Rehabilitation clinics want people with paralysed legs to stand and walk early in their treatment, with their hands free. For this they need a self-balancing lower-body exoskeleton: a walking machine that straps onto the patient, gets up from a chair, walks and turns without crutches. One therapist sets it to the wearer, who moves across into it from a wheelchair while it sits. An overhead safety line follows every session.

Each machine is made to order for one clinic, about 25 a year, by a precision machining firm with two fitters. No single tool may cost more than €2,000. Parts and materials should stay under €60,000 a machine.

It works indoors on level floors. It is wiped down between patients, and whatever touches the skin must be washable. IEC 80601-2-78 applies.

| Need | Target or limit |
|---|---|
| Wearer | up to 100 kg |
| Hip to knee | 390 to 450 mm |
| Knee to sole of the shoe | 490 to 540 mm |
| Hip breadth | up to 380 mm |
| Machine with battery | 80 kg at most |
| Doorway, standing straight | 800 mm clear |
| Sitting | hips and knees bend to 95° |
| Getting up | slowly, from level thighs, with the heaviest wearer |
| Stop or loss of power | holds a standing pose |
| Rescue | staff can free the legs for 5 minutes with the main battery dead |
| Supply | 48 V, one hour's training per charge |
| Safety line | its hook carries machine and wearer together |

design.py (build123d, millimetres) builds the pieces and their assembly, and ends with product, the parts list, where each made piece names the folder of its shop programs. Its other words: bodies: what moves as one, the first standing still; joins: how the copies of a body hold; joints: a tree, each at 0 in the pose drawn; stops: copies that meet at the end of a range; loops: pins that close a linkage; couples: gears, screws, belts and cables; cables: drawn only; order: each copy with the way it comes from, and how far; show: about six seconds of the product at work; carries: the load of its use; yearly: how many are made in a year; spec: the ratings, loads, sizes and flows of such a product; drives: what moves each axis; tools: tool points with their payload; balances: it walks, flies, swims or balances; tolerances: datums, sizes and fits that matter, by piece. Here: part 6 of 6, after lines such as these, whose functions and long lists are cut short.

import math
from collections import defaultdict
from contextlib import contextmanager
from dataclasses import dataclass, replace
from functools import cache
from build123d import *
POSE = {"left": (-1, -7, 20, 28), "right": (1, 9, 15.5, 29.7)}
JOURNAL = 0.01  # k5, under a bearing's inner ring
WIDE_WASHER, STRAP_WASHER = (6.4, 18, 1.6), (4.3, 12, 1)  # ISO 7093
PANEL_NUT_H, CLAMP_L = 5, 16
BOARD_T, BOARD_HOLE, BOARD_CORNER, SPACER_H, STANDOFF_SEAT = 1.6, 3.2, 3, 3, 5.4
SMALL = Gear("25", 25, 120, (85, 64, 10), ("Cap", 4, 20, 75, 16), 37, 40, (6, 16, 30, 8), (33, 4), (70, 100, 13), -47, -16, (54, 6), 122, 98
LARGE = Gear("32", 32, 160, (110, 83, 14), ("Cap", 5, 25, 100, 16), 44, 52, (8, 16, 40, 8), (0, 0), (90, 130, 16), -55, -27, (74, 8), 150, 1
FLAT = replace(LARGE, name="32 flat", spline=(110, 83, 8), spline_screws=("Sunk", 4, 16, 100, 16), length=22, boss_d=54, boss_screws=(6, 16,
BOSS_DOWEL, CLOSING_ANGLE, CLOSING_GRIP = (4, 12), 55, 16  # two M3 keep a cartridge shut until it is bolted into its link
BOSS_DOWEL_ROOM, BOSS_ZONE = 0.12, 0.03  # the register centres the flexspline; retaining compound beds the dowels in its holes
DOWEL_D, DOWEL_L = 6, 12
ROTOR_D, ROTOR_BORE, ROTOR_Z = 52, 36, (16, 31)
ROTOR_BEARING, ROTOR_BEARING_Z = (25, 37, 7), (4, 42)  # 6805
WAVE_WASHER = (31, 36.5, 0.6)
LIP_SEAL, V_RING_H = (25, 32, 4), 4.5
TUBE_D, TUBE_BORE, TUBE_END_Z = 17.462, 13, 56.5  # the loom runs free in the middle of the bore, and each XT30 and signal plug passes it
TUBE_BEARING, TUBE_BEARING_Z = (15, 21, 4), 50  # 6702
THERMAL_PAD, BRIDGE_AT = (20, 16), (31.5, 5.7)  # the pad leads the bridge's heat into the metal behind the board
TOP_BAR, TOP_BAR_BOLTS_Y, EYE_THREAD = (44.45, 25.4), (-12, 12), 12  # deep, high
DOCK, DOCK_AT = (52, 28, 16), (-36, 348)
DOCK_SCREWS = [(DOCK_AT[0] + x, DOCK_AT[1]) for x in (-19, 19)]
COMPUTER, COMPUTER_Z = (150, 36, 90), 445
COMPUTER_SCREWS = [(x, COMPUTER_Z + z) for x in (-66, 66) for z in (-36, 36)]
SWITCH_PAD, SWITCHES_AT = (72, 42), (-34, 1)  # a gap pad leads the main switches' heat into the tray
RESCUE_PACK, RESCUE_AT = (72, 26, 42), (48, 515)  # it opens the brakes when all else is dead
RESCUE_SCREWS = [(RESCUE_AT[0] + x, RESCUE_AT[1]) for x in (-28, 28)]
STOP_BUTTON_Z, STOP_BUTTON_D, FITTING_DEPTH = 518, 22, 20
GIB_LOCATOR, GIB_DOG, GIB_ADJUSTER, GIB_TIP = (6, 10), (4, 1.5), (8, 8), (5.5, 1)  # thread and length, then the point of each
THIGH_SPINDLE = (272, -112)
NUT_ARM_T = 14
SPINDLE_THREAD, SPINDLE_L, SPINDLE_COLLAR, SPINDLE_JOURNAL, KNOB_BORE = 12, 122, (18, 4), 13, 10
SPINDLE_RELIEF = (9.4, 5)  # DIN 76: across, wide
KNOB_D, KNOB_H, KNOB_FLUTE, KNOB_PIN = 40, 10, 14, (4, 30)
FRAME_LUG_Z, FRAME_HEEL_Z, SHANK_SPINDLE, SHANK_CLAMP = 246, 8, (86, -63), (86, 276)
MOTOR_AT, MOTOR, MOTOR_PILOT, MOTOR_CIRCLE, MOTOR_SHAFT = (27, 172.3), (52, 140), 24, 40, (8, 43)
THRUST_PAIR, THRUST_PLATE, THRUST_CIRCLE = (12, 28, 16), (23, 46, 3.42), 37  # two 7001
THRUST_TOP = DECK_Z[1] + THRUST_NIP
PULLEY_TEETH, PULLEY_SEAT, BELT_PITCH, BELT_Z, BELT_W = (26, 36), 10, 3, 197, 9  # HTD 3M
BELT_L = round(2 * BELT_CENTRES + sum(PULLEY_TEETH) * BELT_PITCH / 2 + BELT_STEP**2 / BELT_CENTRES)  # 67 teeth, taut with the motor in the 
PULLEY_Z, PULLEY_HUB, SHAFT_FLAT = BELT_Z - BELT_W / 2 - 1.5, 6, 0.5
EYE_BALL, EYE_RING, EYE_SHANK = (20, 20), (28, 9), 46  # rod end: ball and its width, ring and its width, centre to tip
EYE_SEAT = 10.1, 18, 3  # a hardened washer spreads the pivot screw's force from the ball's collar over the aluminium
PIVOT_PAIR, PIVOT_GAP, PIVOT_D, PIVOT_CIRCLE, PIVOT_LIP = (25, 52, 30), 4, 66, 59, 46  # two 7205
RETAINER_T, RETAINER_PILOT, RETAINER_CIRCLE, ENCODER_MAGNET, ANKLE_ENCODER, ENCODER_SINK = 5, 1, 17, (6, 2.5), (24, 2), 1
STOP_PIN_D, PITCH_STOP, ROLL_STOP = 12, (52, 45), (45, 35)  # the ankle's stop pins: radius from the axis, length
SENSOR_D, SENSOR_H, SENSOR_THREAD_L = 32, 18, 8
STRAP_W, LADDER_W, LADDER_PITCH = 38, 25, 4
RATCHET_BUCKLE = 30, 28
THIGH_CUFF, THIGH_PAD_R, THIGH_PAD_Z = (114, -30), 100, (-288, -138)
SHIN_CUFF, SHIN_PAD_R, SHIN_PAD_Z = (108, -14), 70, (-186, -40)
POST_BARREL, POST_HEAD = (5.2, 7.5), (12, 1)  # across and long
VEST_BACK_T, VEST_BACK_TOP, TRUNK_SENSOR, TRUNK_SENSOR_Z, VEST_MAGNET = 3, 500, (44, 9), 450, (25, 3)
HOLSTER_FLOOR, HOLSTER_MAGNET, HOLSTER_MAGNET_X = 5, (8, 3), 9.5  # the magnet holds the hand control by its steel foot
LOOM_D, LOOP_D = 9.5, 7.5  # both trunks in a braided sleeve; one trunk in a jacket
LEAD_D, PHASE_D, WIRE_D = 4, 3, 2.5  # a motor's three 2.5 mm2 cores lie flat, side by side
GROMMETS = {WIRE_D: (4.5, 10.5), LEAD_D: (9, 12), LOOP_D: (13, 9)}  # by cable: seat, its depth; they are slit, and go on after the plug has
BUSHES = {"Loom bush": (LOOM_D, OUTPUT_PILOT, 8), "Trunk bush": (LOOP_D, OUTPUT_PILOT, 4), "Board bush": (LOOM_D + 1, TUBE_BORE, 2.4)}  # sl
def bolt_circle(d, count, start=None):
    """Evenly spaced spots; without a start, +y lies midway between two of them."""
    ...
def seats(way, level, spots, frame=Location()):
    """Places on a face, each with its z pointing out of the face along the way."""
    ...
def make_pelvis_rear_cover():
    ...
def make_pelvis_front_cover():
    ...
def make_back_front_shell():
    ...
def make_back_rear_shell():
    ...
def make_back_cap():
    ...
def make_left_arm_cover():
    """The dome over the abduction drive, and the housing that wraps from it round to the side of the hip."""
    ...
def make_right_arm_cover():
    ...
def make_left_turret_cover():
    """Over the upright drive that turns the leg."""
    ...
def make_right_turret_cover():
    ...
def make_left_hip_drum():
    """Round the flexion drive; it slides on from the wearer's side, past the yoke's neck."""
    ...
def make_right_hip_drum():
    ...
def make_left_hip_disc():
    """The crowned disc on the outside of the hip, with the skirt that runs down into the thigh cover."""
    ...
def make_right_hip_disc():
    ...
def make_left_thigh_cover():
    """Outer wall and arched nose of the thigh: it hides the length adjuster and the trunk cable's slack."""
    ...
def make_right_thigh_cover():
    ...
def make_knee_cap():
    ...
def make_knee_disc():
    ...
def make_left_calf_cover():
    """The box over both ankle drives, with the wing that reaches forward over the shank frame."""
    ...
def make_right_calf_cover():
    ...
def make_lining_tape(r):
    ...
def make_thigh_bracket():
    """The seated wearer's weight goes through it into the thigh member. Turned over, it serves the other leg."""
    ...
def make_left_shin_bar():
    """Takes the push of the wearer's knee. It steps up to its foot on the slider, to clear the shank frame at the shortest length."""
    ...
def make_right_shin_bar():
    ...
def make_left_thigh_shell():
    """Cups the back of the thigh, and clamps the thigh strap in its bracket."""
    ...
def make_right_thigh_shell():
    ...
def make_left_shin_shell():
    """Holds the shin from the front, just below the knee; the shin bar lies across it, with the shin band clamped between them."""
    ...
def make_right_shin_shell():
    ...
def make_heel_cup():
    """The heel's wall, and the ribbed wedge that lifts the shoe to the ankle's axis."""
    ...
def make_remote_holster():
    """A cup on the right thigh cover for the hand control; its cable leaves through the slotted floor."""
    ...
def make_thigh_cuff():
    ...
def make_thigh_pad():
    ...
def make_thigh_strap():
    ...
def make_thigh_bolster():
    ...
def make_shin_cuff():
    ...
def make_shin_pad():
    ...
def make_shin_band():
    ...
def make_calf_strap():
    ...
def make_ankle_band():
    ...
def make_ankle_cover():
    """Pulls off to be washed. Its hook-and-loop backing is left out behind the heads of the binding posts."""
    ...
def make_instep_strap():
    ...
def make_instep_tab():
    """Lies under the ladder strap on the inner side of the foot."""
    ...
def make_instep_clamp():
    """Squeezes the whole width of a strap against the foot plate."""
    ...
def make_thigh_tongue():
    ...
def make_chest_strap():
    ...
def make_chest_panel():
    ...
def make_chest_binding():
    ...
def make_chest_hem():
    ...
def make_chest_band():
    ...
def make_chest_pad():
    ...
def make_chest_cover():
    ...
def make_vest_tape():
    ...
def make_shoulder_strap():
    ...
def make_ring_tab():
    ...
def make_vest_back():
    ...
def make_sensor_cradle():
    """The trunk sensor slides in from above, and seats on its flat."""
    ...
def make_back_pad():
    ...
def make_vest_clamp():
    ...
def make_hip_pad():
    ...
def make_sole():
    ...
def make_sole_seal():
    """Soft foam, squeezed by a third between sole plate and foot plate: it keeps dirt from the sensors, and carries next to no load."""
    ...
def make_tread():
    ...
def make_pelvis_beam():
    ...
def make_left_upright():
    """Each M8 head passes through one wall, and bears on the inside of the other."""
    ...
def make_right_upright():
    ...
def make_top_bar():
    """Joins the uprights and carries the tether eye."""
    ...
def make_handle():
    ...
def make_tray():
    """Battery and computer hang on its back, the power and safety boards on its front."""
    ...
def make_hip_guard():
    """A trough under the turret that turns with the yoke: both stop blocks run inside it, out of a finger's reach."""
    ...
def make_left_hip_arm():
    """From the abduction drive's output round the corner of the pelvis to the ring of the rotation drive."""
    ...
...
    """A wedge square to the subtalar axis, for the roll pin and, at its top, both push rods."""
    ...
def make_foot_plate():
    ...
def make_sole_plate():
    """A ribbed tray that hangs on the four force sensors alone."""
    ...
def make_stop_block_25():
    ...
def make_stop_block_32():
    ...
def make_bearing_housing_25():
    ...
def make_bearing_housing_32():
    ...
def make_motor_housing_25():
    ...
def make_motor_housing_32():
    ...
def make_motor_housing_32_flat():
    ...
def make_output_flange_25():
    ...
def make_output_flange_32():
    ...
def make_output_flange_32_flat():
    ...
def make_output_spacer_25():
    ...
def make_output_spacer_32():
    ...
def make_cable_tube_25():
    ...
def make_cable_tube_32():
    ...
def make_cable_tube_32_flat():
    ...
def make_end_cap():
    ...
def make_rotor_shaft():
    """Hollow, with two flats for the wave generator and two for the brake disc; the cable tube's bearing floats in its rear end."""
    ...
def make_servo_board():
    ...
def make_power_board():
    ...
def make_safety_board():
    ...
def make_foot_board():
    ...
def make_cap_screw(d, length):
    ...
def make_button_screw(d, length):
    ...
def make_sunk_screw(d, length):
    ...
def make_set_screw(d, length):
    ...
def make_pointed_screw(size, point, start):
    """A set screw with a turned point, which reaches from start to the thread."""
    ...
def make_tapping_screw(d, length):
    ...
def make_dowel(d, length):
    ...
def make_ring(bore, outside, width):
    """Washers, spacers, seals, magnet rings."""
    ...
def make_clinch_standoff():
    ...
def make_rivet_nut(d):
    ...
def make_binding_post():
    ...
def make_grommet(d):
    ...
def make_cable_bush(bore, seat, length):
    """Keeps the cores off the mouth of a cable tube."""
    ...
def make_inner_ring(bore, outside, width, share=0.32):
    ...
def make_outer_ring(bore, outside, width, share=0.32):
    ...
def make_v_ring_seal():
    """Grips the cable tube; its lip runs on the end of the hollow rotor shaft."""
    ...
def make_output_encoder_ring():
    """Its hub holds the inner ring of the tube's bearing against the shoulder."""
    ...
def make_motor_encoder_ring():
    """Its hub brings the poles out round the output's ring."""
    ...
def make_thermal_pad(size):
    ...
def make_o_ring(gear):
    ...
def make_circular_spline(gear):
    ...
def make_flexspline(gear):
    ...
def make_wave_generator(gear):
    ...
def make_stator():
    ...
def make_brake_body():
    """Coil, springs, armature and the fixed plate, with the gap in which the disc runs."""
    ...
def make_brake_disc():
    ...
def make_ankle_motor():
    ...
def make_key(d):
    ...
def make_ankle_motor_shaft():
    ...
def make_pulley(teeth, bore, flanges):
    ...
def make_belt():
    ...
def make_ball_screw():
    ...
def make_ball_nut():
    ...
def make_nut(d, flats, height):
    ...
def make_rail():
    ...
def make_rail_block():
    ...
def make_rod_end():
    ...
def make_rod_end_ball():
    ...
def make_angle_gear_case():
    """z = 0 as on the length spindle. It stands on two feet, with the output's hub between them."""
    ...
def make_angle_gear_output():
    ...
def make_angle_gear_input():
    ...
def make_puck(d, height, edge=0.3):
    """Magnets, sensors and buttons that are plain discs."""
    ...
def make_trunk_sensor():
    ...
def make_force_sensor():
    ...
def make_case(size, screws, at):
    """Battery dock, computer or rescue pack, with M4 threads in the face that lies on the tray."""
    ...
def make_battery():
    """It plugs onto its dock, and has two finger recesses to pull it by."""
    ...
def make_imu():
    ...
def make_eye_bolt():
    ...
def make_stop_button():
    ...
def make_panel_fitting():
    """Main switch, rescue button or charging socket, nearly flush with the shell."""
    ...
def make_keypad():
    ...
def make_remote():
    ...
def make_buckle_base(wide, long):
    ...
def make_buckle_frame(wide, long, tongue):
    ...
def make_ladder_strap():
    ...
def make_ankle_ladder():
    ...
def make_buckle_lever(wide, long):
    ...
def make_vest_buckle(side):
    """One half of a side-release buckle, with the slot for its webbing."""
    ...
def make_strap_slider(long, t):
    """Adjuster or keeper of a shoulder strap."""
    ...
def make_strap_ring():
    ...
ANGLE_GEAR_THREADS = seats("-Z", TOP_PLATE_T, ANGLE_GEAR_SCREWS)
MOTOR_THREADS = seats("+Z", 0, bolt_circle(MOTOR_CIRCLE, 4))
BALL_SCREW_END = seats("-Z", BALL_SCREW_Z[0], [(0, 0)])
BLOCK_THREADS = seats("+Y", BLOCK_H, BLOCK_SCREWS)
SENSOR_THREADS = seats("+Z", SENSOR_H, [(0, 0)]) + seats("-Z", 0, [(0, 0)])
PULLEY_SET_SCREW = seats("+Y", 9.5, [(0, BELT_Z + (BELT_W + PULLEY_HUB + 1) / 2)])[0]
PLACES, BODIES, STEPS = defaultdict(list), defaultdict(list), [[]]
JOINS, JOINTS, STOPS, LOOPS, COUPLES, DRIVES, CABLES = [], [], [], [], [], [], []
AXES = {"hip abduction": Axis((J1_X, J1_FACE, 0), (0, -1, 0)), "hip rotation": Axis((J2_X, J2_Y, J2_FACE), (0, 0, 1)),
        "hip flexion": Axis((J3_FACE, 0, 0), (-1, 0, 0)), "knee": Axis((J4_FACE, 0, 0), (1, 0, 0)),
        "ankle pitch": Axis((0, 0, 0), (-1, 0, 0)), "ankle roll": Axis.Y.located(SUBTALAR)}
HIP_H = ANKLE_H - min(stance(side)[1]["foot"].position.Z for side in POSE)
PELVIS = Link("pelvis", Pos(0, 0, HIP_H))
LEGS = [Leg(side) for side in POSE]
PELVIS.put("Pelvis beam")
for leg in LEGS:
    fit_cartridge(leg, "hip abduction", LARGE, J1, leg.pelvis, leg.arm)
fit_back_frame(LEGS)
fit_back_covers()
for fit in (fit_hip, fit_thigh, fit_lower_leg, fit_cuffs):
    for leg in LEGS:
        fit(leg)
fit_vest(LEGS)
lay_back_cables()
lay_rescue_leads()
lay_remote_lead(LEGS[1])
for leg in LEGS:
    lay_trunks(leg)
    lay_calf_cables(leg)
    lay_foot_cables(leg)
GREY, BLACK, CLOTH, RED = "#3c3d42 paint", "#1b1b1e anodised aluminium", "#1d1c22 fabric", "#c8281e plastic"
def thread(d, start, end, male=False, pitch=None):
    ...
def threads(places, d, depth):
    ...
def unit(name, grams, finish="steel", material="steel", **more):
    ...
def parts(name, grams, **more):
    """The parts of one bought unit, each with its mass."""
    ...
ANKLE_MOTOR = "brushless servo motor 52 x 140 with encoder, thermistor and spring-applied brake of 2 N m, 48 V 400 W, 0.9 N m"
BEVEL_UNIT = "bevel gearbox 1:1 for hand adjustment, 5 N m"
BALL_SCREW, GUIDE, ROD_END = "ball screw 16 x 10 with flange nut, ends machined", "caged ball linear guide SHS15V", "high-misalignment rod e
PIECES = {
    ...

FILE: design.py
    "Switch pad": unit("thermal gap pad 72 x 42 x 3, 6 W/m K, self-adhesive", 28, "#7d8fa6 rubber", "silicone rubber"),
    "Wide washer M6": unit("wide washer ISO 7093 M6", 3, "stainless steel"),
    "Wide washer M4": unit("wide washer ISO 7093 M4", 1, "blackened steel"),
    "Lock nut M10": {"bought": "ISO4035 M10"},
    "Bearing nut M12": {"bought": "ISO4035 M12x1"},
    "Ankle motor": unit(ANKLE_MOTOR, 1050, "black paint", threads=threads(MOTOR_THREADS, 4, 8)),
    "Ankle motor shaft": unit(ANKLE_MOTOR, 30),
    "Motor pulley": unit("toothed pulley HTD 3M, 26 teeth, bore 8 with keyway", 14, "aluminium", "aluminium", threads=threads([PULLEY_SET_SCREW], 3, 5.5)),
    "Screw pulley": unit("toothed pulley HTD 3M, 36 teeth, bore 10 with keyway", 28, "aluminium", "aluminium", threads=threads([PULLEY_SET_SCREW], 3, 4.5)),
    "Toothed belt": unit(f"toothed belt HTD {BELT_L}-{BELT_PITCH}M-{BELT_W}", 5, "black rubber", "rubber"),
    "Ball screw": unit(BALL_SCREW, 290, threads=[thread(12, (0, 0, THRUST_TOP - 1), (0, 0, PULLEY_Z), True, 1), *threads(BALL_SCREW_END, 6, 13)]),
    "Ball nut": unit(BALL_SCREW, 170),
    "Angle gear case": unit(BEVEL_UNIT, 90, "aluminium", "aluminium", threads=threads(ANGLE_GEAR_THREADS, 4, 13)),
    **parts(BEVEL_UNIT, {"Angle gear output": 60, "Angle gear input": 35}),
    "Rail": unit(GUIDE, 217),
    "Rail block": unit(GUIDE, 190, threads=threads(BLOCK_THREADS, 4, 5)),
    "Rod end": unit(ROD_END, 40, threads=[thread(10, (0, 0, -16), (0, 0, -EYE_SHANK), True)]),
    "Rod end ball": unit(ROD_END, 22),
    "Rod end seat": unit("hardened and ground washer 10.1 x 18 x 3, 45 HRC", 4, "blackened steel"),
    "Force sensor": unit("strain gauge load cell 32 x 18, 5 kN, 350 ohm", 70, "stainless steel", threads=threads(SENSOR_THREADS, 6, SENSOR_THREAD_L)),
    "Battery": unit("plug-in lithium-ion battery pack 48 V 13 Ah 100 A with fuse, protection circuit, thermistor, charging input and switch input", 3200, "#3c3d42 plastic", "ABS"),
    "Battery dock": unit("blind-mate battery connector 100 A with signal contacts", 45, "black plastic", "PA6", threads=threads(seats("-Y", 0, DOCK_SCREWS), 4, 8)),
    "Rescue pack": unit("lithium-ion standby battery pack 48 V 0.3 Ah 5 A with fuse, protection circuit, thermistor and its own charger", 130, "black plastic", "ABS",
                        threads=threads(seats("-Y", 0, RESCUE_SCREWS), 4, 8)),
    "Computer": unit("fanless real-time computer, 48 V 25 W, with four CAN FD ports, serial ports and radio", 650, "aluminium", "aluminium", threads=threads(seats("-Y", 0, COMPUTER_SCREWS), 4, 8)),
    "Inertial unit": unit("inertial measurement unit 5 V", 20, "orange plastic", "aluminium"),
    "Trunk sensor": unit("wireless motion sensor with steel back", 25, "black paint"),
    "Vest magnet": {"bought": "MAGNET 25x3"},
    "Holster magnet": {"bought": "MAGNET 8x3"},
    "Tether eye": unit("eye bolt DIN 580 M12", 170, "zinc steel", threads=[thread(EYE_THREAD, (0, 0, 0), (0, 0, -20), True)]),
    "Stop button": unit("emergency stop button 22 mm, two opening contacts", 45, RED, "PA6", threads=[thread(STOP_BUTTON_D, (0, 0, 0), (0, 0, -32), True, 1)]),
    **{piece: unit(name, 25, "black plastic", "PA6", threads=[thread(STOP_BUTTON_D, (0, 0, 0), (0, 0, -FITTING_DEPTH), True, 1)])
       for piece, name in (("Main switch", "latching push switch 22 mm"), ("Rescue button", "recessed momentary push button 22 mm, two closing contacts, 60 V 3 A"),
                           ("Charging socket", "panel socket 22 mm, 60 V 10 A, with cap"))},
    "Panel nut": unit("panel nut M22 x 1", 3, "black plastic", "PA6", threads=[thread(STOP_BUTTON_D, (0, 0, 0), (0, 0, PANEL_NUT_H), pitch=1)]),
    "Keypad": unit("membrane keypad, six keys, self-adhesive", 10, "#77787c plastic", "PET"),
    "Hand control": unit("wired hand control 5 V with serial link and steel foot", 110, "#2e2e33 plastic", "steel and ABS"),
    **{f"Grommet {d}": unit(f"strain relief grommet for {d} mm cable", 0.5, "black rubber", "rubber") for d in GROMMETS},
    **{name: unit(f"slit rubber cable bush {bore} x {seat} x {length}", round((seat**2 - bore**2) * length / 1000, 1), "black rubber", "rubber") for name, (bore, seat, length) in BUSHES.items()},
    "Binding post": unit("binding post M4 with 12 mm flat head", 1.4, "stainless steel", threads=[thread(4, (0, 0, -POST_BARREL[1]), (0, 0, 0))]),
    **{f"{limb} lining tape": unit("hook-and-loop tape 25 x 100, self-adhesive hook half and sew-on loop half", 2, CLOTH, "fabric") for limb in ("Thigh", "Shin")},
    "Vest tape": unit("hook-and-loop tape 16 x 60, self-adhesive hook half and sew-on loop half", 1, CLOTH, "fabric"),
    "Ratchet buckle base": unit("ratchet buckle for 25 mm strap", 2, "black plastic", "PA6"),
    "Ratchet buckle frame": unit("ratchet buckle for 25 mm strap", 15, "blackened steel"),
    "Ratchet buckle lever": unit("ratchet buckle for 25 mm strap", 4, RED, "PA6"),
    "Ladder strap": unit("toothed ladder strap 25 x 290 for a ratchet buckle", 14, "black plastic", "TPU"),
    "Ankle ladder": unit("toothed ladder strap 25 x 110 for a ratchet buckle", 6, "black plastic", "TPU"),
    **parts("side-release buckle with ladder lock for 38 mm webbing", {"Vest buckle socket": 11, "Vest buckle tongue": 9}, finish="black plastic", material="acetal (POM)"),
    "Strap ring": unit("D-ring for 38 mm webbing", 3, "#8d8f94 plastic", "acetal (POM)"),
    "Strap adjuster": unit("strap adjuster for 38 mm webbing", 12, "black plastic", "acetal (POM)"),
    "Strap keeper": unit("three-bar slide for 38 mm webbing", 4, "black plastic", "acetal (POM)"),
}
PIECES["Lower calf strap"]["folder"] = PIECES["Calf strap"]["folder"]
PIECES["Length spindle"]["threads"] = [thread(SPINDLE_THREAD, (0, 0, -SPINDLE_COLLAR[1] - SPINDLE_RELIEF[1]), (0, 0, -SPINDLE_L), True)]
for name, spot in (("Thigh nut arm", THIGH_SPINDLE), ("Shank nut arm", SHANK_SPINDLE)):
    PIECES[name]["threads"] = threads(seats("+Z", NUT_ARM_T / 2, [spot]), SPINDLE_THREAD, NUT_ARM_T)


def gait(swinging, standing):
    """One step, as changes of each leg's six axes: shift the weight and lift, reach forward and turn out, set down."""
    phases = [((3, 0, 24, 42, 1, 6), (-3, 0, 0, 0, 0, -4)), ((2, 9, 26, 16, -8, -5), (-2, 0, -9, -10, -1, -2)), ((0, 0, 3, -10, -13, 0), (0, 0, -13, -13, 0, 0))]
    return [{"move": {f"{side} {name}": value for side, values in zip((swinging, standing), phase) for name, value in zip(AXES, values)}, "seconds": 0.8} for phase in phases]


def both_legs(*values):
    return {f"{side} {name}": value for side in POSE for name, value in zip(AXES, values)}


def copies(name, shape):
    return [place * shape for place in PLACES[name]]


if __name__ == "__main__":
    assembly = Compound(children=[
        *copies("Pelvis beam", make_pelvis_beam()),  # Pelvis beam
        *copies("Motor housing 32", make_motor_housing_32()),  # Motor housing 32
        *copies("Rotor shaft", make_rotor_shaft()),  # Rotor shaft
        *copies("End cap", make_end_cap()),  # End cap
        *copies("Output flange 32", make_output_flange_32()),  # Output flange 32
        *copies("Cable tube 32", make_cable_tube_32()),  # Cable tube 32
        *copies("Bearing housing 32", make_bearing_housing_32()),  # Bearing housing 32
        *copies("Servo board", make_servo_board()),  # Servo board
        *copies("Stop block 32", make_stop_block_32()),  # Stop block 32
        *copies("Left upright", make_left_upright()),  # Left upright
        *copies("Handle", make_handle()),  # Handle
        *copies("Right upright", make_right_upright()),  # Right upright
        *copies("Top bar", make_top_bar()),  # Top bar
        *copies("Tray", make_tray()),  # Tray
        *copies("Power board", make_power_board()),  # Power board
        *copies("Safety board", make_safety_board()),  # Safety board
        *copies("Pelvis rear cover", make_pelvis_rear_cover()),  # Pelvis rear cover
        *copies("Pelvis front cover", make_pelvis_front_cover()),  # Pelvis front cover
        *copies("Back front shell", make_back_front_shell()),  # Back front shell
        *copies("Back rear shell", make_back_rear_shell()),  # Back rear shell
        *copies("Back cap", make_back_cap()),  # Back cap
        *copies("Output spacer 32", make_output_spacer_32()),  # Output spacer 32
        *copies("Left hip arm", make_left_hip_arm()),  # Left hip arm
        *copies("Motor housing 25", make_motor_housing_25()),  # Motor housing 25
        *copies("Output flange 25", make_output_flange_25()),  # Output flange 25
        *copies("Cable tube 25", make_cable_tube_25()),  # Cable tube 25
        *copies("Bearing housing 25", make_bearing_housing_25()),  # Bearing housing 25
        *copies("Stop block 25", make_stop_block_25()),  # Stop block 25
        *copies("Left turret cover", make_left_turret_cover()),  # Left turret cover
        *copies("Output spacer 25", make_output_spacer_25()),  # Output spacer 25
        *copies("Left hip yoke", make_left_hip_yoke()),  # Left hip yoke
        *copies("Hip guard", make_hip_guard()),  # Hip guard
        *copies("Motor housing 32 flat", make_motor_housing_32_flat()),  # Motor housing 32 flat
        *copies("Output flange 32 flat", make_output_flange_32_flat()),  # Output flange 32 flat
        *copies("Cable tube 32 flat", make_cable_tube_32_flat()),  # Cable tube 32 flat
        *copies("Left hip drum", make_left_hip_drum()),  # Left hip drum
        *copies("Hip pad", make_hip_pad()),  # Hip pad
        *copies("Left arm cover", make_left_arm_cover()),  # Left arm cover
        *copies("Right hip arm", make_right_hip_arm()),  # Right hip arm
        *copies("Right turret cover", make_right_turret_cover()),  # Right turret cover
        *copies("Right hip yoke", make_right_hip_yoke()),  # Right hip yoke
        *copies("Right hip drum", make_right_hip_drum()),  # Right hip drum
        *copies("Right arm cover", make_right_arm_cover()),  # Right arm cover
        *copies("Thigh member", make_thigh_member()),  # Thigh member
        *copies("Thigh guide strip", make_thigh_guide_strip()),  # Thigh guide strip
        *copies("Thigh slider", make_thigh_slider()),  # Thigh slider
        *copies("Thigh nut arm", make_thigh_nut_arm()),  # Thigh nut arm
        *copies("Length scale", make_length_scale()),  # Length scale
        *copies("Thigh lid", make_thigh_lid()),  # Thigh lid
        *copies("Thigh top", make_thigh_top()),  # Thigh top
        *copies("Length spindle", make_length_spindle()),  # Length spindle
        *copies("Length knob", make_length_knob()),  # Length knob
        *copies("Knee cap", make_knee_cap()),  # Knee cap
        *copies("Left thigh cover", make_left_thigh_cover()),  # Left thigh cover
        *copies("Left hip disc", make_left_hip_disc()),  # Left hip disc
        *copies("Right thigh cover", make_right_thigh_cover()),  # Right thigh cover
        *copies("Right hip disc", make_right_hip_disc()),  # Right hip disc
        *copies("Remote holster", make_remote_holster()),  # Remote holster
        *copies("Left shank frame", make_left_shank_frame()),  # Left shank frame
        *copies("Ankle pin", make_ankle_pin()),  # Ankle pin
        *copies("Shank guide strip", make_shank_guide_strip()),  # Shank guide strip
        *copies("Left shank slider", make_left_shank_slider()),  # Left shank slider
        *copies("Shank nut arm", make_shank_nut_arm()),  # Shank nut arm
        *copies("Shank lid", make_shank_lid()),  # Shank lid
        *copies("Ankle carrier", make_ankle_carrier()),  # Ankle carrier
        *copies("Motor shelf", make_motor_shelf()),  # Motor shelf
        *copies("Belt guard", make_belt_guard()),  # Belt guard
        *copies("Carriage", make_carriage()),  # Carriage
        *copies("Thrust plate", make_thrust_plate()),  # Thrust plate
        *copies("Foot plate", make_foot_plate()),  # Foot plate
        *copies("Heel bracket", make_heel_bracket()),  # Heel bracket
        *copies("Foot board", make_foot_board()),  # Foot board
        *copies("Sole plate", make_sole_plate()),  # Sole plate
        *copies("Sole", make_sole()),  # Sole
        *copies("Left ankle cross", make_left_ankle_cross()),  # Left ankle cross
        *copies("Right ankle cross", make_right_ankle_cross()),  # Right ankle cross
        *copies("Pin retainer", make_pin_retainer()),  # Pin retainer
        *copies("Pivot cap", make_pivot_cap()),  # Pivot cap
        *copies("Push rod", make_push_rod()),  # Push rod
        *copies("Left calf cover", make_left_calf_cover()),  # Left calf cover
        *copies("Tread", make_tread()),  # Tread
        *copies("Heel cup", make_heel_cup()),  # Heel cup
        *copies("Ankle band", make_ankle_band()),  # Ankle band
        *copies("Ankle cover", make_ankle_cover()),  # Ankle cover
        *copies("Instep strap", make_instep_strap()),  # Instep strap
        *copies("Instep tab", make_instep_tab()),  # Instep tab
        *copies("Instep clamp", make_instep_clamp()),  # Instep clamp
        *copies("Knee disc", make_knee_disc()),  # Knee disc
        *copies("Right shank frame", make_right_shank_frame()),  # Right shank frame
        *copies("Right shank slider", make_right_shank_slider()),  # Right shank slider
        *copies("Right calf cover", make_right_calf_cover()),  # Right calf cover
        *copies("Left shin bar", make_left_shin_bar()),  # Left shin bar
        *copies("Left shin shell", make_left_shin_shell()),  # Left shin shell
        *copies("Shin cuff", make_shin_cuff()),  # Shin cuff
        *copies("Shin pad", make_shin_pad()),  # Shin pad
        *copies("Shin band", make_shin_band()),  # Shin band
        *copies("Calf strap", make_calf_strap()),  # Calf strap
        *copies("Lower calf strap", make_calf_strap()),  # Lower calf strap
        *copies("Thigh bracket", make_thigh_bracket()),  # Thigh bracket
        *copies("Left thigh shell", make_left_thigh_shell()),  # Left thigh shell

        *copies("Thigh cuff", make_thigh_cuff()),  # Thigh cuff
        *copies("Thigh pad", make_thigh_pad()),  # Thigh pad
        *copies("Thigh bolster", make_thigh_bolster()),  # Thigh bolster
        *copies("Thigh strap", make_thigh_strap()),  # Thigh strap
        *copies("Thigh tongue", make_thigh_tongue()),  # Thigh tongue
        *copies("Right shin bar", make_right_shin_bar()),  # Right shin bar
        *copies("Right shin shell", make_right_shin_shell()),  # Right shin shell
        *copies("Right thigh shell", make_right_thigh_shell()),  # Right thigh shell
        *copies("Back pad", make_back_pad()),  # Back pad
        *copies("Chest band", make_chest_band()),  # Chest band
        *copies("Vest clamp", make_vest_clamp()),  # Vest clamp
        *copies("Chest panel", make_chest_panel()),  # Chest panel
        *copies("Chest pad", make_chest_pad()),  # Chest pad
        *copies("Chest cover", make_chest_cover()),  # Chest cover
        *copies("Chest binding", make_chest_binding()),  # Chest binding
        *copies("Chest hem", make_chest_hem()),  # Chest hem
        *copies("Chest strap", make_chest_strap()),  # Chest strap
        *copies("Vest back", make_vest_back()),  # Vest back
        *copies("Sensor cradle", make_sensor_cradle()),  # Sensor cradle
        *copies("Shoulder strap", make_shoulder_strap()),  # Shoulder strap
        *copies("Ring tab", make_ring_tab()),  # Ring tab
        *copies("Lip seal", make_ring(*LIP_SEAL)),  # Lip seal
        *copies("Stator", make_stator()),  # Stator
        *copies("Rotor bearing outer ring", make_outer_ring(*ROTOR_BEARING)),  # Rotor bearing outer ring
        *copies("Rotor bearing inner ring", make_inner_ring(*ROTOR_BEARING)),  # Rotor bearing inner ring
        *copies("Rotor", make_ring(ROTOR_BORE, ROTOR_D, ROTOR_Z[1] - ROTOR_Z[0])),  # Rotor
        *copies("Wave washer", make_ring(*WAVE_WASHER)),  # Wave washer
        *copies("Brake", make_brake_body()),  # Brake
        *copies("Brake disc", make_brake_disc()),  # Brake disc
        *copies("Motor encoder ring", make_motor_encoder_ring()),  # Motor encoder ring
        *copies("Wave generator 32", make_wave_generator(LARGE)),  # Wave generator 32
        *copies("Circular spline 32", make_circular_spline(LARGE)),  # Circular spline 32
        *copies("O-ring 32", make_o_ring(LARGE)),  # O-ring 32
        *copies("Flexspline 32", make_flexspline(LARGE)),  # Flexspline 32
        *copies("V-ring seal", make_v_ring_seal()),  # V-ring seal
        *copies("Crossed roller 32 outer ring", make_outer_ring(*LARGE.roller, 0.5)),  # Crossed roller 32 outer ring
        *copies("Crossed roller 32 inner ring", make_inner_ring(*LARGE.roller, 0.5)),  # Crossed roller 32 inner ring
        *copies("Tube bearing outer ring", make_outer_ring(*TUBE_BEARING)),  # Tube bearing outer ring
        *copies("Tube bearing inner ring", make_inner_ring(*TUBE_BEARING)),  # Tube bearing inner ring
        *copies("Output encoder ring", make_output_encoder_ring()),  # Output encoder ring
        *copies("Thermal pad", make_thermal_pad(THERMAL_PAD)),  # Thermal pad
        *copies("Board spacer", make_ring(BOARD_HOLE, 6, SPACER_H)),  # Board spacer
        *copies("Rivet nut M4", make_rivet_nut(4)),  # Rivet nut M4
        *copies("Rivet nut M6", make_rivet_nut(6)),  # Rivet nut M6
        *copies("Battery dock", make_case(DOCK, DOCK_SCREWS, DOCK_AT)),  # Battery dock
        *copies("Computer", make_case(COMPUTER, COMPUTER_SCREWS, (0, COMPUTER_Z))),  # Computer
        *copies("Rescue pack", make_case(RESCUE_PACK, RESCUE_SCREWS, RESCUE_AT)),  # Rescue pack
        *copies("Clinch standoff", make_clinch_standoff()),  # Clinch standoff
        *copies("Switch pad", make_thermal_pad(SWITCH_PAD)),  # Switch pad
        *copies("Inertial unit", make_imu()),  # Inertial unit
        *copies("Keypad", make_keypad()),  # Keypad
        *copies("Stop button", make_stop_button()),  # Stop button
        *copies("Panel nut", make_nut(STOP_BUTTON_D, 27, PANEL_NUT_H)),  # Panel nut
        *copies("Main switch", make_panel_fitting()),  # Main switch
        *copies("Rescue button", make_panel_fitting()),  # Rescue button
        *copies("Charging socket", make_panel_fitting()),  # Charging socket
        *copies("Grommet 4", make_grommet(LEAD_D)),  # Grommet 4
        *copies("Battery", make_battery()),  # Battery
        *copies("Tether eye", make_eye_bolt()),  # Tether eye
        *copies("Dowel 6x12", make_dowel(DOWEL_D, DOWEL_L)),  # Dowel 6x12
        *copies("Wave generator 25", make_wave_generator(SMALL)),  # Wave generator 25
        *copies("Circular spline 25", make_circular_spline(SMALL)),  # Circular spline 25
        *copies("O-ring 25", make_o_ring(SMALL)),  # O-ring 25
        *copies("Dowel 4x12", make_dowel(*BOSS_DOWEL)),  # Dowel 4x12
        *copies("Flexspline 25", make_flexspline(SMALL)),  # Flexspline 25
        *copies("Crossed roller 25 outer ring", make_outer_ring(*SMALL.roller, 0.5)),  # Crossed roller 25 outer ring
        *copies("Crossed roller 25 inner ring", make_inner_ring(*SMALL.roller, 0.5)),  # Crossed roller 25 inner ring
        *copies("Wave generator 32 flat", make_wave_generator(FLAT)),  # Wave generator 32 flat
        *copies("Circular spline 32 flat", make_circular_spline(FLAT)),  # Circular spline 32 flat
        *copies("Flexspline 32 flat", make_flexspline(FLAT)),  # Flexspline 32 flat
        *copies("Gib locator", make_pointed_screw(GIB_LOCATOR, GIB_DOG, -GIB_DOG[1])),  # Gib locator
        *copies("Wide washer M6", make_ring(*WIDE_WASHER)),  # Wide washer M6
        *copies("Angle gear case", make_angle_gear_case()),  # Angle gear case
        *copies("Angle gear output", make_angle_gear_output()),  # Angle gear output
        *copies("Angle gear input", make_angle_gear_input()),  # Angle gear input
        *copies("Dowel 4x30", make_dowel(*KNOB_PIN)),  # Dowel 4x30
        *copies("Gib adjuster", make_pointed_screw(GIB_ADJUSTER, GIB_TIP, 0)),  # Gib adjuster
        *copies("Grommet 7.5", make_grommet(LOOP_D)),  # Grommet 7.5
        *copies("Loom bush", make_cable_bush(*BUSHES["Loom bush"])),  # Loom bush
        *copies("Trunk bush", make_cable_bush(*BUSHES["Trunk bush"])),  # Trunk bush
        *copies("Board bush", make_cable_bush(*BUSHES["Board bush"])),  # Board bush
        *copies("Holster magnet", make_puck(*HOLSTER_MAGNET)),  # Holster magnet
        *copies("Hand control", make_remote()),  # Hand control
        *copies("Rail", make_rail()),  # Rail
        *copies("Ball nut", make_ball_nut()),  # Ball nut
        *copies("Ball screw", make_ball_screw()),  # Ball screw
        *copies("Rail block", make_rail_block()),  # Rail block
        *copies("Thrust bearing outer ring", make_outer_ring(*THRUST_PAIR)),  # Thrust bearing outer ring
        *copies("Thrust bearing inner ring", make_inner_ring(*THRUST_PAIR)),  # Thrust bearing inner ring
        *copies("Bearing nut M12", make_nut(12, 18, 6)),  # Bearing nut M12
        *copies("Dowel 12x35", make_dowel(STOP_PIN_D, ROLL_STOP[1])),  # Dowel 12x35
        *copies("Force sensor", make_force_sensor()),  # Force sensor
        *copies("Sole seal", make_sole_seal()),  # Sole seal
        *copies("Dowel 12x45", make_dowel(STOP_PIN_D, PITCH_STOP[1])),  # Dowel 12x45
        *copies("Ankle bearing outer ring", make_outer_ring(*PIVOT_PAIR)),  # Ankle bearing outer ring
        *copies("Ankle bearing inner ring", make_inner_ring(*PIVOT_PAIR)),  # Ankle bearing inner ring
        *copies("Encoder magnet", make_puck(*ENCODER_MAGNET)),  # Encoder magnet
        *copies("Ankle encoder", make_puck(*ANKLE_ENCODER)),  # Ankle encoder
        *copies("Grommet 2.5", make_grommet(WIRE_D)),  # Grommet 2.5
        *copies("Rod end", make_rod_end()),  # Rod end
        *copies("Rod end ball", make_rod_end_ball()),  # Rod end ball
        *copies("Rod end seat", make_ring(*EYE_SEAT)),  # Rod end seat
        *copies("Lock nut M10", make_nut(10, 16, 5)),  # Lock nut M10
        *copies("Ankle motor", make_ankle_motor()),  # Ankle motor
        *copies("Ankle motor shaft", make_ankle_motor_shaft()),  # Ankle motor shaft
        *copies("Wide washer M4", make_ring(*STRAP_WASHER)),  # Wide washer M4
        *copies("Key 2", make_key(MOTOR_SHAFT[0])),  # Key 2
        *copies("Motor pulley", make_pulley(PULLEY_TEETH[0], MOTOR_SHAFT[0], flanges=2)),  # Motor pulley
        *copies("Key 3", make_key(PULLEY_SEAT)),  # Key 3
        *copies("Screw pulley", make_pulley(PULLEY_TEETH[1], PULLEY_SEAT, flanges=1)),  # Screw pulley
        *copies("Toothed belt", make_belt()),  # Toothed belt
        *copies("Binding post", make_binding_post()),  # Binding post
        *copies("Thigh lining tape", make_lining_tape(THIGH_PAD_R)),  # Thigh lining tape
        *copies("Shin lining tape", make_lining_tape(SHIN_PAD_R)),  # Shin lining tape
        *copies("Ratchet buckle base", make_buckle_base(*RATCHET_BUCKLE)),  # Ratchet buckle base
        *copies("Ratchet buckle frame", make_buckle_frame(*RATCHET_BUCKLE, LADDER_W)),  # Ratchet buckle frame
        *copies("Ratchet buckle lever", make_buckle_lever(*RATCHET_BUCKLE)),  # Ratchet buckle lever
        *copies("Ankle ladder", make_ankle_ladder()),  # Ankle ladder
        *copies("Ladder strap", make_ladder_strap()),  # Ladder strap
        *copies("Vest tape", make_vest_tape()),  # Vest tape
        *copies("Vest buckle socket", make_vest_buckle(1)),  # Vest buckle socket
        *copies("Vest buckle tongue", make_vest_buckle(-1)),  # Vest buckle tongue
        *copies("Vest magnet", make_puck(*VEST_MAGNET)),  # Vest magnet
        *copies("Trunk sensor", make_trunk_sensor()),  # Trunk sensor
        *copies("Strap ring", make_strap_ring()),  # Strap ring
        *copies("Strap adjuster", make_strap_slider(44, 7)),  # Strap adjuster
        *copies("Strap keeper", make_strap_slider(22, 4)),  # Strap keeper
        *copies("Button screw M3x10", make_button_screw(3, 10)),  # Button screw M3x10
        *copies("Button screw M4x6", make_button_screw(4, 6)),  # Button screw M4x6
        *copies("Button screw M4x8", make_button_screw(4, 8)),  # Button screw M4x8
        *copies("Button screw M4x10", make_button_screw(4, 10)),  # Button screw M4x10
        *copies("Button screw M4x12", make_button_screw(4, 12)),  # Button screw M4x12
        *copies("Button screw M4x16", make_button_screw(4, 16)),  # Button screw M4x16
        *copies("Button screw M5x12", make_button_screw(5, 12)),  # Button screw M5x12
        *copies("Button screw M5x16", make_button_screw(5, 16)),  # Button screw M5x16
        *copies("Button screw M5x20", make_button_screw(5, 20)),  # Button screw M5x20
        *copies("Button screw M6x12", make_button_screw(6, 12)),  # Button screw M6x12
        *copies("Button screw M6x20", make_button_screw(6, 20)),  # Button screw M6x20
        *copies("Button screw M6x35", make_button_screw(6, 35)),  # Button screw M6x35
        *copies("Button screw M10x35", make_button_screw(10, 35)),  # Button screw M10x35
        *copies("Button screw M10x40", make_button_screw(10, 40)),  # Button screw M10x40
        *copies("Cap screw M3x5", make_cap_screw(3, 5)),  # Cap screw M3x5
        *copies("Cap screw M3x8", make_cap_screw(3, 8)),  # Cap screw M3x8
        *copies("Cap screw M3x10", make_cap_screw(3, 10)),  # Cap screw M3x10
        *copies("Cap screw M3x16", make_cap_screw(3, 16)),  # Cap screw M3x16
        *copies("Cap screw M3x20", make_cap_screw(3, 20)),  # Cap screw M3x20
        *copies("Cap screw M4x14", make_cap_screw(4, 14)),  # Cap screw M4x14
        *copies("Cap screw M4x20", make_cap_screw(4, 20)),  # Cap screw M4x20
        *copies("Cap screw M4x25", make_cap_screw(4, 25)),  # Cap screw M4x25
        *copies("Cap screw M5x20", make_cap_screw(5, 20)),  # Cap screw M5x20
        *copies("Cap screw M5x25", make_cap_screw(5, 25)),  # Cap screw M5x25
        *copies("Cap screw M5x40", make_cap_screw(5, 40)),  # Cap screw M5x40
        *copies("Cap screw M5x55", make_cap_screw(5, 55)),  # Cap screw M5x55
        *copies("Cap screw M6x16", make_cap_screw(6, 16)),  # Cap screw M6x16
        *copies("Cap screw M6x20", make_cap_screw(6, 20)),  # Cap screw M6x20
        *copies("Cap screw M6x25", make_cap_screw(6, 25)),  # Cap screw M6x25
        *copies("Cap screw M6x30", make_cap_screw(6, 30)),  # Cap screw M6x30
        *copies("Cap screw M8x16", make_cap_screw(8, 16)),  # Cap screw M8x16
        *copies("Cap screw M8x20", make_cap_screw(8, 20)),  # Cap screw M8x20
        *copies("Cap screw M8x25", make_cap_screw(8, 25)),  # Cap screw M8x25
        *copies("Clamp screw M8x16", make_cap_screw(8, 16)),  # Clamp screw M8x16
        *copies("Set screw M3x5", make_set_screw(3, 5)),  # Set screw M3x5
        *copies("Sunk screw M3x8", make_sunk_screw(3, 8)),  # Sunk screw M3x8
        *copies("Sunk screw M3x10", make_sunk_screw(3, 10)),  # Sunk screw M3x10
        *copies("Sunk screw M4x16", make_sunk_screw(4, 16)),  # Sunk screw M4x16
        *copies("Sunk screw M5x14", make_sunk_screw(5, 14)),  # Sunk screw M5x14
        *copies("Sunk screw M5x16", make_sunk_screw(5, 16)),  # Sunk screw M5x16
        *copies("Sunk screw M5x20", make_sunk_screw(5, 20)),  # Sunk screw M5x20
        *copies("Sunk screw M6x12", make_sunk_screw(6, 12)),  # Sunk screw M6x12
        *copies("Sunk screw M6x16", make_sunk_screw(6, 16)),  # Sunk screw M6x16
        *copies("Sunk screw M6x20", make_sunk_screw(6, 20)),  # Sunk screw M6x20
        *copies("Sunk screw M6x60", make_sunk_screw(6, 60)),  # Sunk screw M6x60
        *copies("Tapping screw 3.9x13", make_tapping_screw(3.9, 13)),  # Tapping screw 3.9x13
    ])

product = {
    "name": "Self-balancing lower-body exoskeleton",
    "yearly": 25,
    "pieces": PIECES,
    "bodies": dict(BODIES),
    "joins": JOINS,
    "joints": JOINTS,
    "stops": STOPS,  # of the slides; the stop blocks of hips and knees and the ankles' stop pins lie just outside the controller's ranges
    "loops": LOOPS,
    "couples": COUPLES,
    # A flexspline goes into its register and onto four dowels at once: all five are held true to its seat and the crossed roller's journal
    "tolerances": {"Output flange 25": {
        "general": "ISO 2768-mK", "datums": [[0, TUBE_D / 2 + 1, -SMALL.length], [0, (SMALL.roller[0] + JOURNAL) / 2, SMALL.roller_z]],
        "features": [{"at": at, "size": "H7", "position": BOSS_ZONE}
                     for at in ([0, SMALL.boss_d / 2, 2 - SMALL.length], *([x, y, -2 - SMALL.length] for x, y in bolt_circle(*SMALL.boss_dowels, 45)))]}},
    "drives": DRIVES,  # both ankle motors work both ankle axes; each is listed with one of them
    # The main switch turns the battery's output on, and the charging socket goes to its charging input, both through the dock; braking energy goes back into the cells.
    # 48 V, 60 A and 100 A peak: battery with its own fuse, dock, four 6 mm2 cores, two XT90 side by side (90 A), and two transistor switches in series on the power board, the second closing
    # after a precharge. They lose 10 W at 60 A into the tray, and a thermostat among them stops the machine at 95 C.
    # Then four trunks, each with a 30 A fuse, an XT60 (30 A), 2 x 2.5 mm2 for 200 C, and a signal cable: a CAN FD pair of its own, both torque-off lines and the rescue pair.
    # Each servo board has its own spliced branch, XT30 (15 A, 30 A peak) and 15 A fuse, and draws 12.6 A at most at its rated power; a motor takes 25 A at its peak torque.
    # The controller holds each trunk to 30 A and the sum to 100 A. Each servo board makes its own 12, 5 and 3.3 V.
    # 48 V, 2 A fuse, ahead of the switches: power board to computer. 12 V, 0.5 A: power board to safety board.
    # A leg's hip trunk reaches the boards of abduction, rotation and flexion in turn; its knee trunk the knee's board and, by the knee loop, both boards in the calf box.
    # Every bus has 120 ohm at each end: on the power board, and on the foot board or, by its switch, on the flexion drive's board.
    # Each of the twelve motors has a phase lead (MR30, 2.5 mm2) and a lead for its brake and thermistor (48 V, 0.5 A fuse) to its board. A cartridge's board reads the joint's angle
    # with an iC-MU and the rotor's with an MA730; a calf board reads its motor's encoder and one ankle encoder, and the lower one feeds the foot board (0.5 A fuse) with its four force sensors.
    # Stop button (two channels) and the computer's heartbeat go to the safety board. Either channel opens its switch and takes the gate drive from every board, and all twelve
    # brakes close; the tether holds the wearer up. It stays off until the operator starts again and both switches have proved to be open.
    # 48 V, 2 A, floating: rescue pack, both poles of the rescue button, a 1 A fuse a trunk, and diodes at each brake. While the button is held all brakes are open, without battery,
    # computer or any transistor, and helpers seat the wearer on the tether. The charging socket keeps the pack full.
    # Inertial unit, keypad and hand control go to the computer; the trunk sensor reports by radio. The loom's sleeve and the splices' crimps are left undrawn
    "cables": CABLES,
    "order": STEPS[0],
    "tools": [{"on": "Back pad-1", "at": [0, 0, HIP_H], "payload_kg": 100}],  # the wearer, whom foot plates, cuffs and vest carry together
    "carries": [{"on": ["Foot plate-1", "Foot plate-2"], "newtons": 1000}],
    "balances": True,
    "show": [*gait("left", "right"), *gait("right", "left"), {"move": both_legs(4, 0, 68, 60, -8, 0), "seconds": 1.4}, {"move": both_legs(0, 0, 0, 0, 0, 0), "seconds": 1.4}],
    "spec": {"grams": 80000, "volts": 48},
}
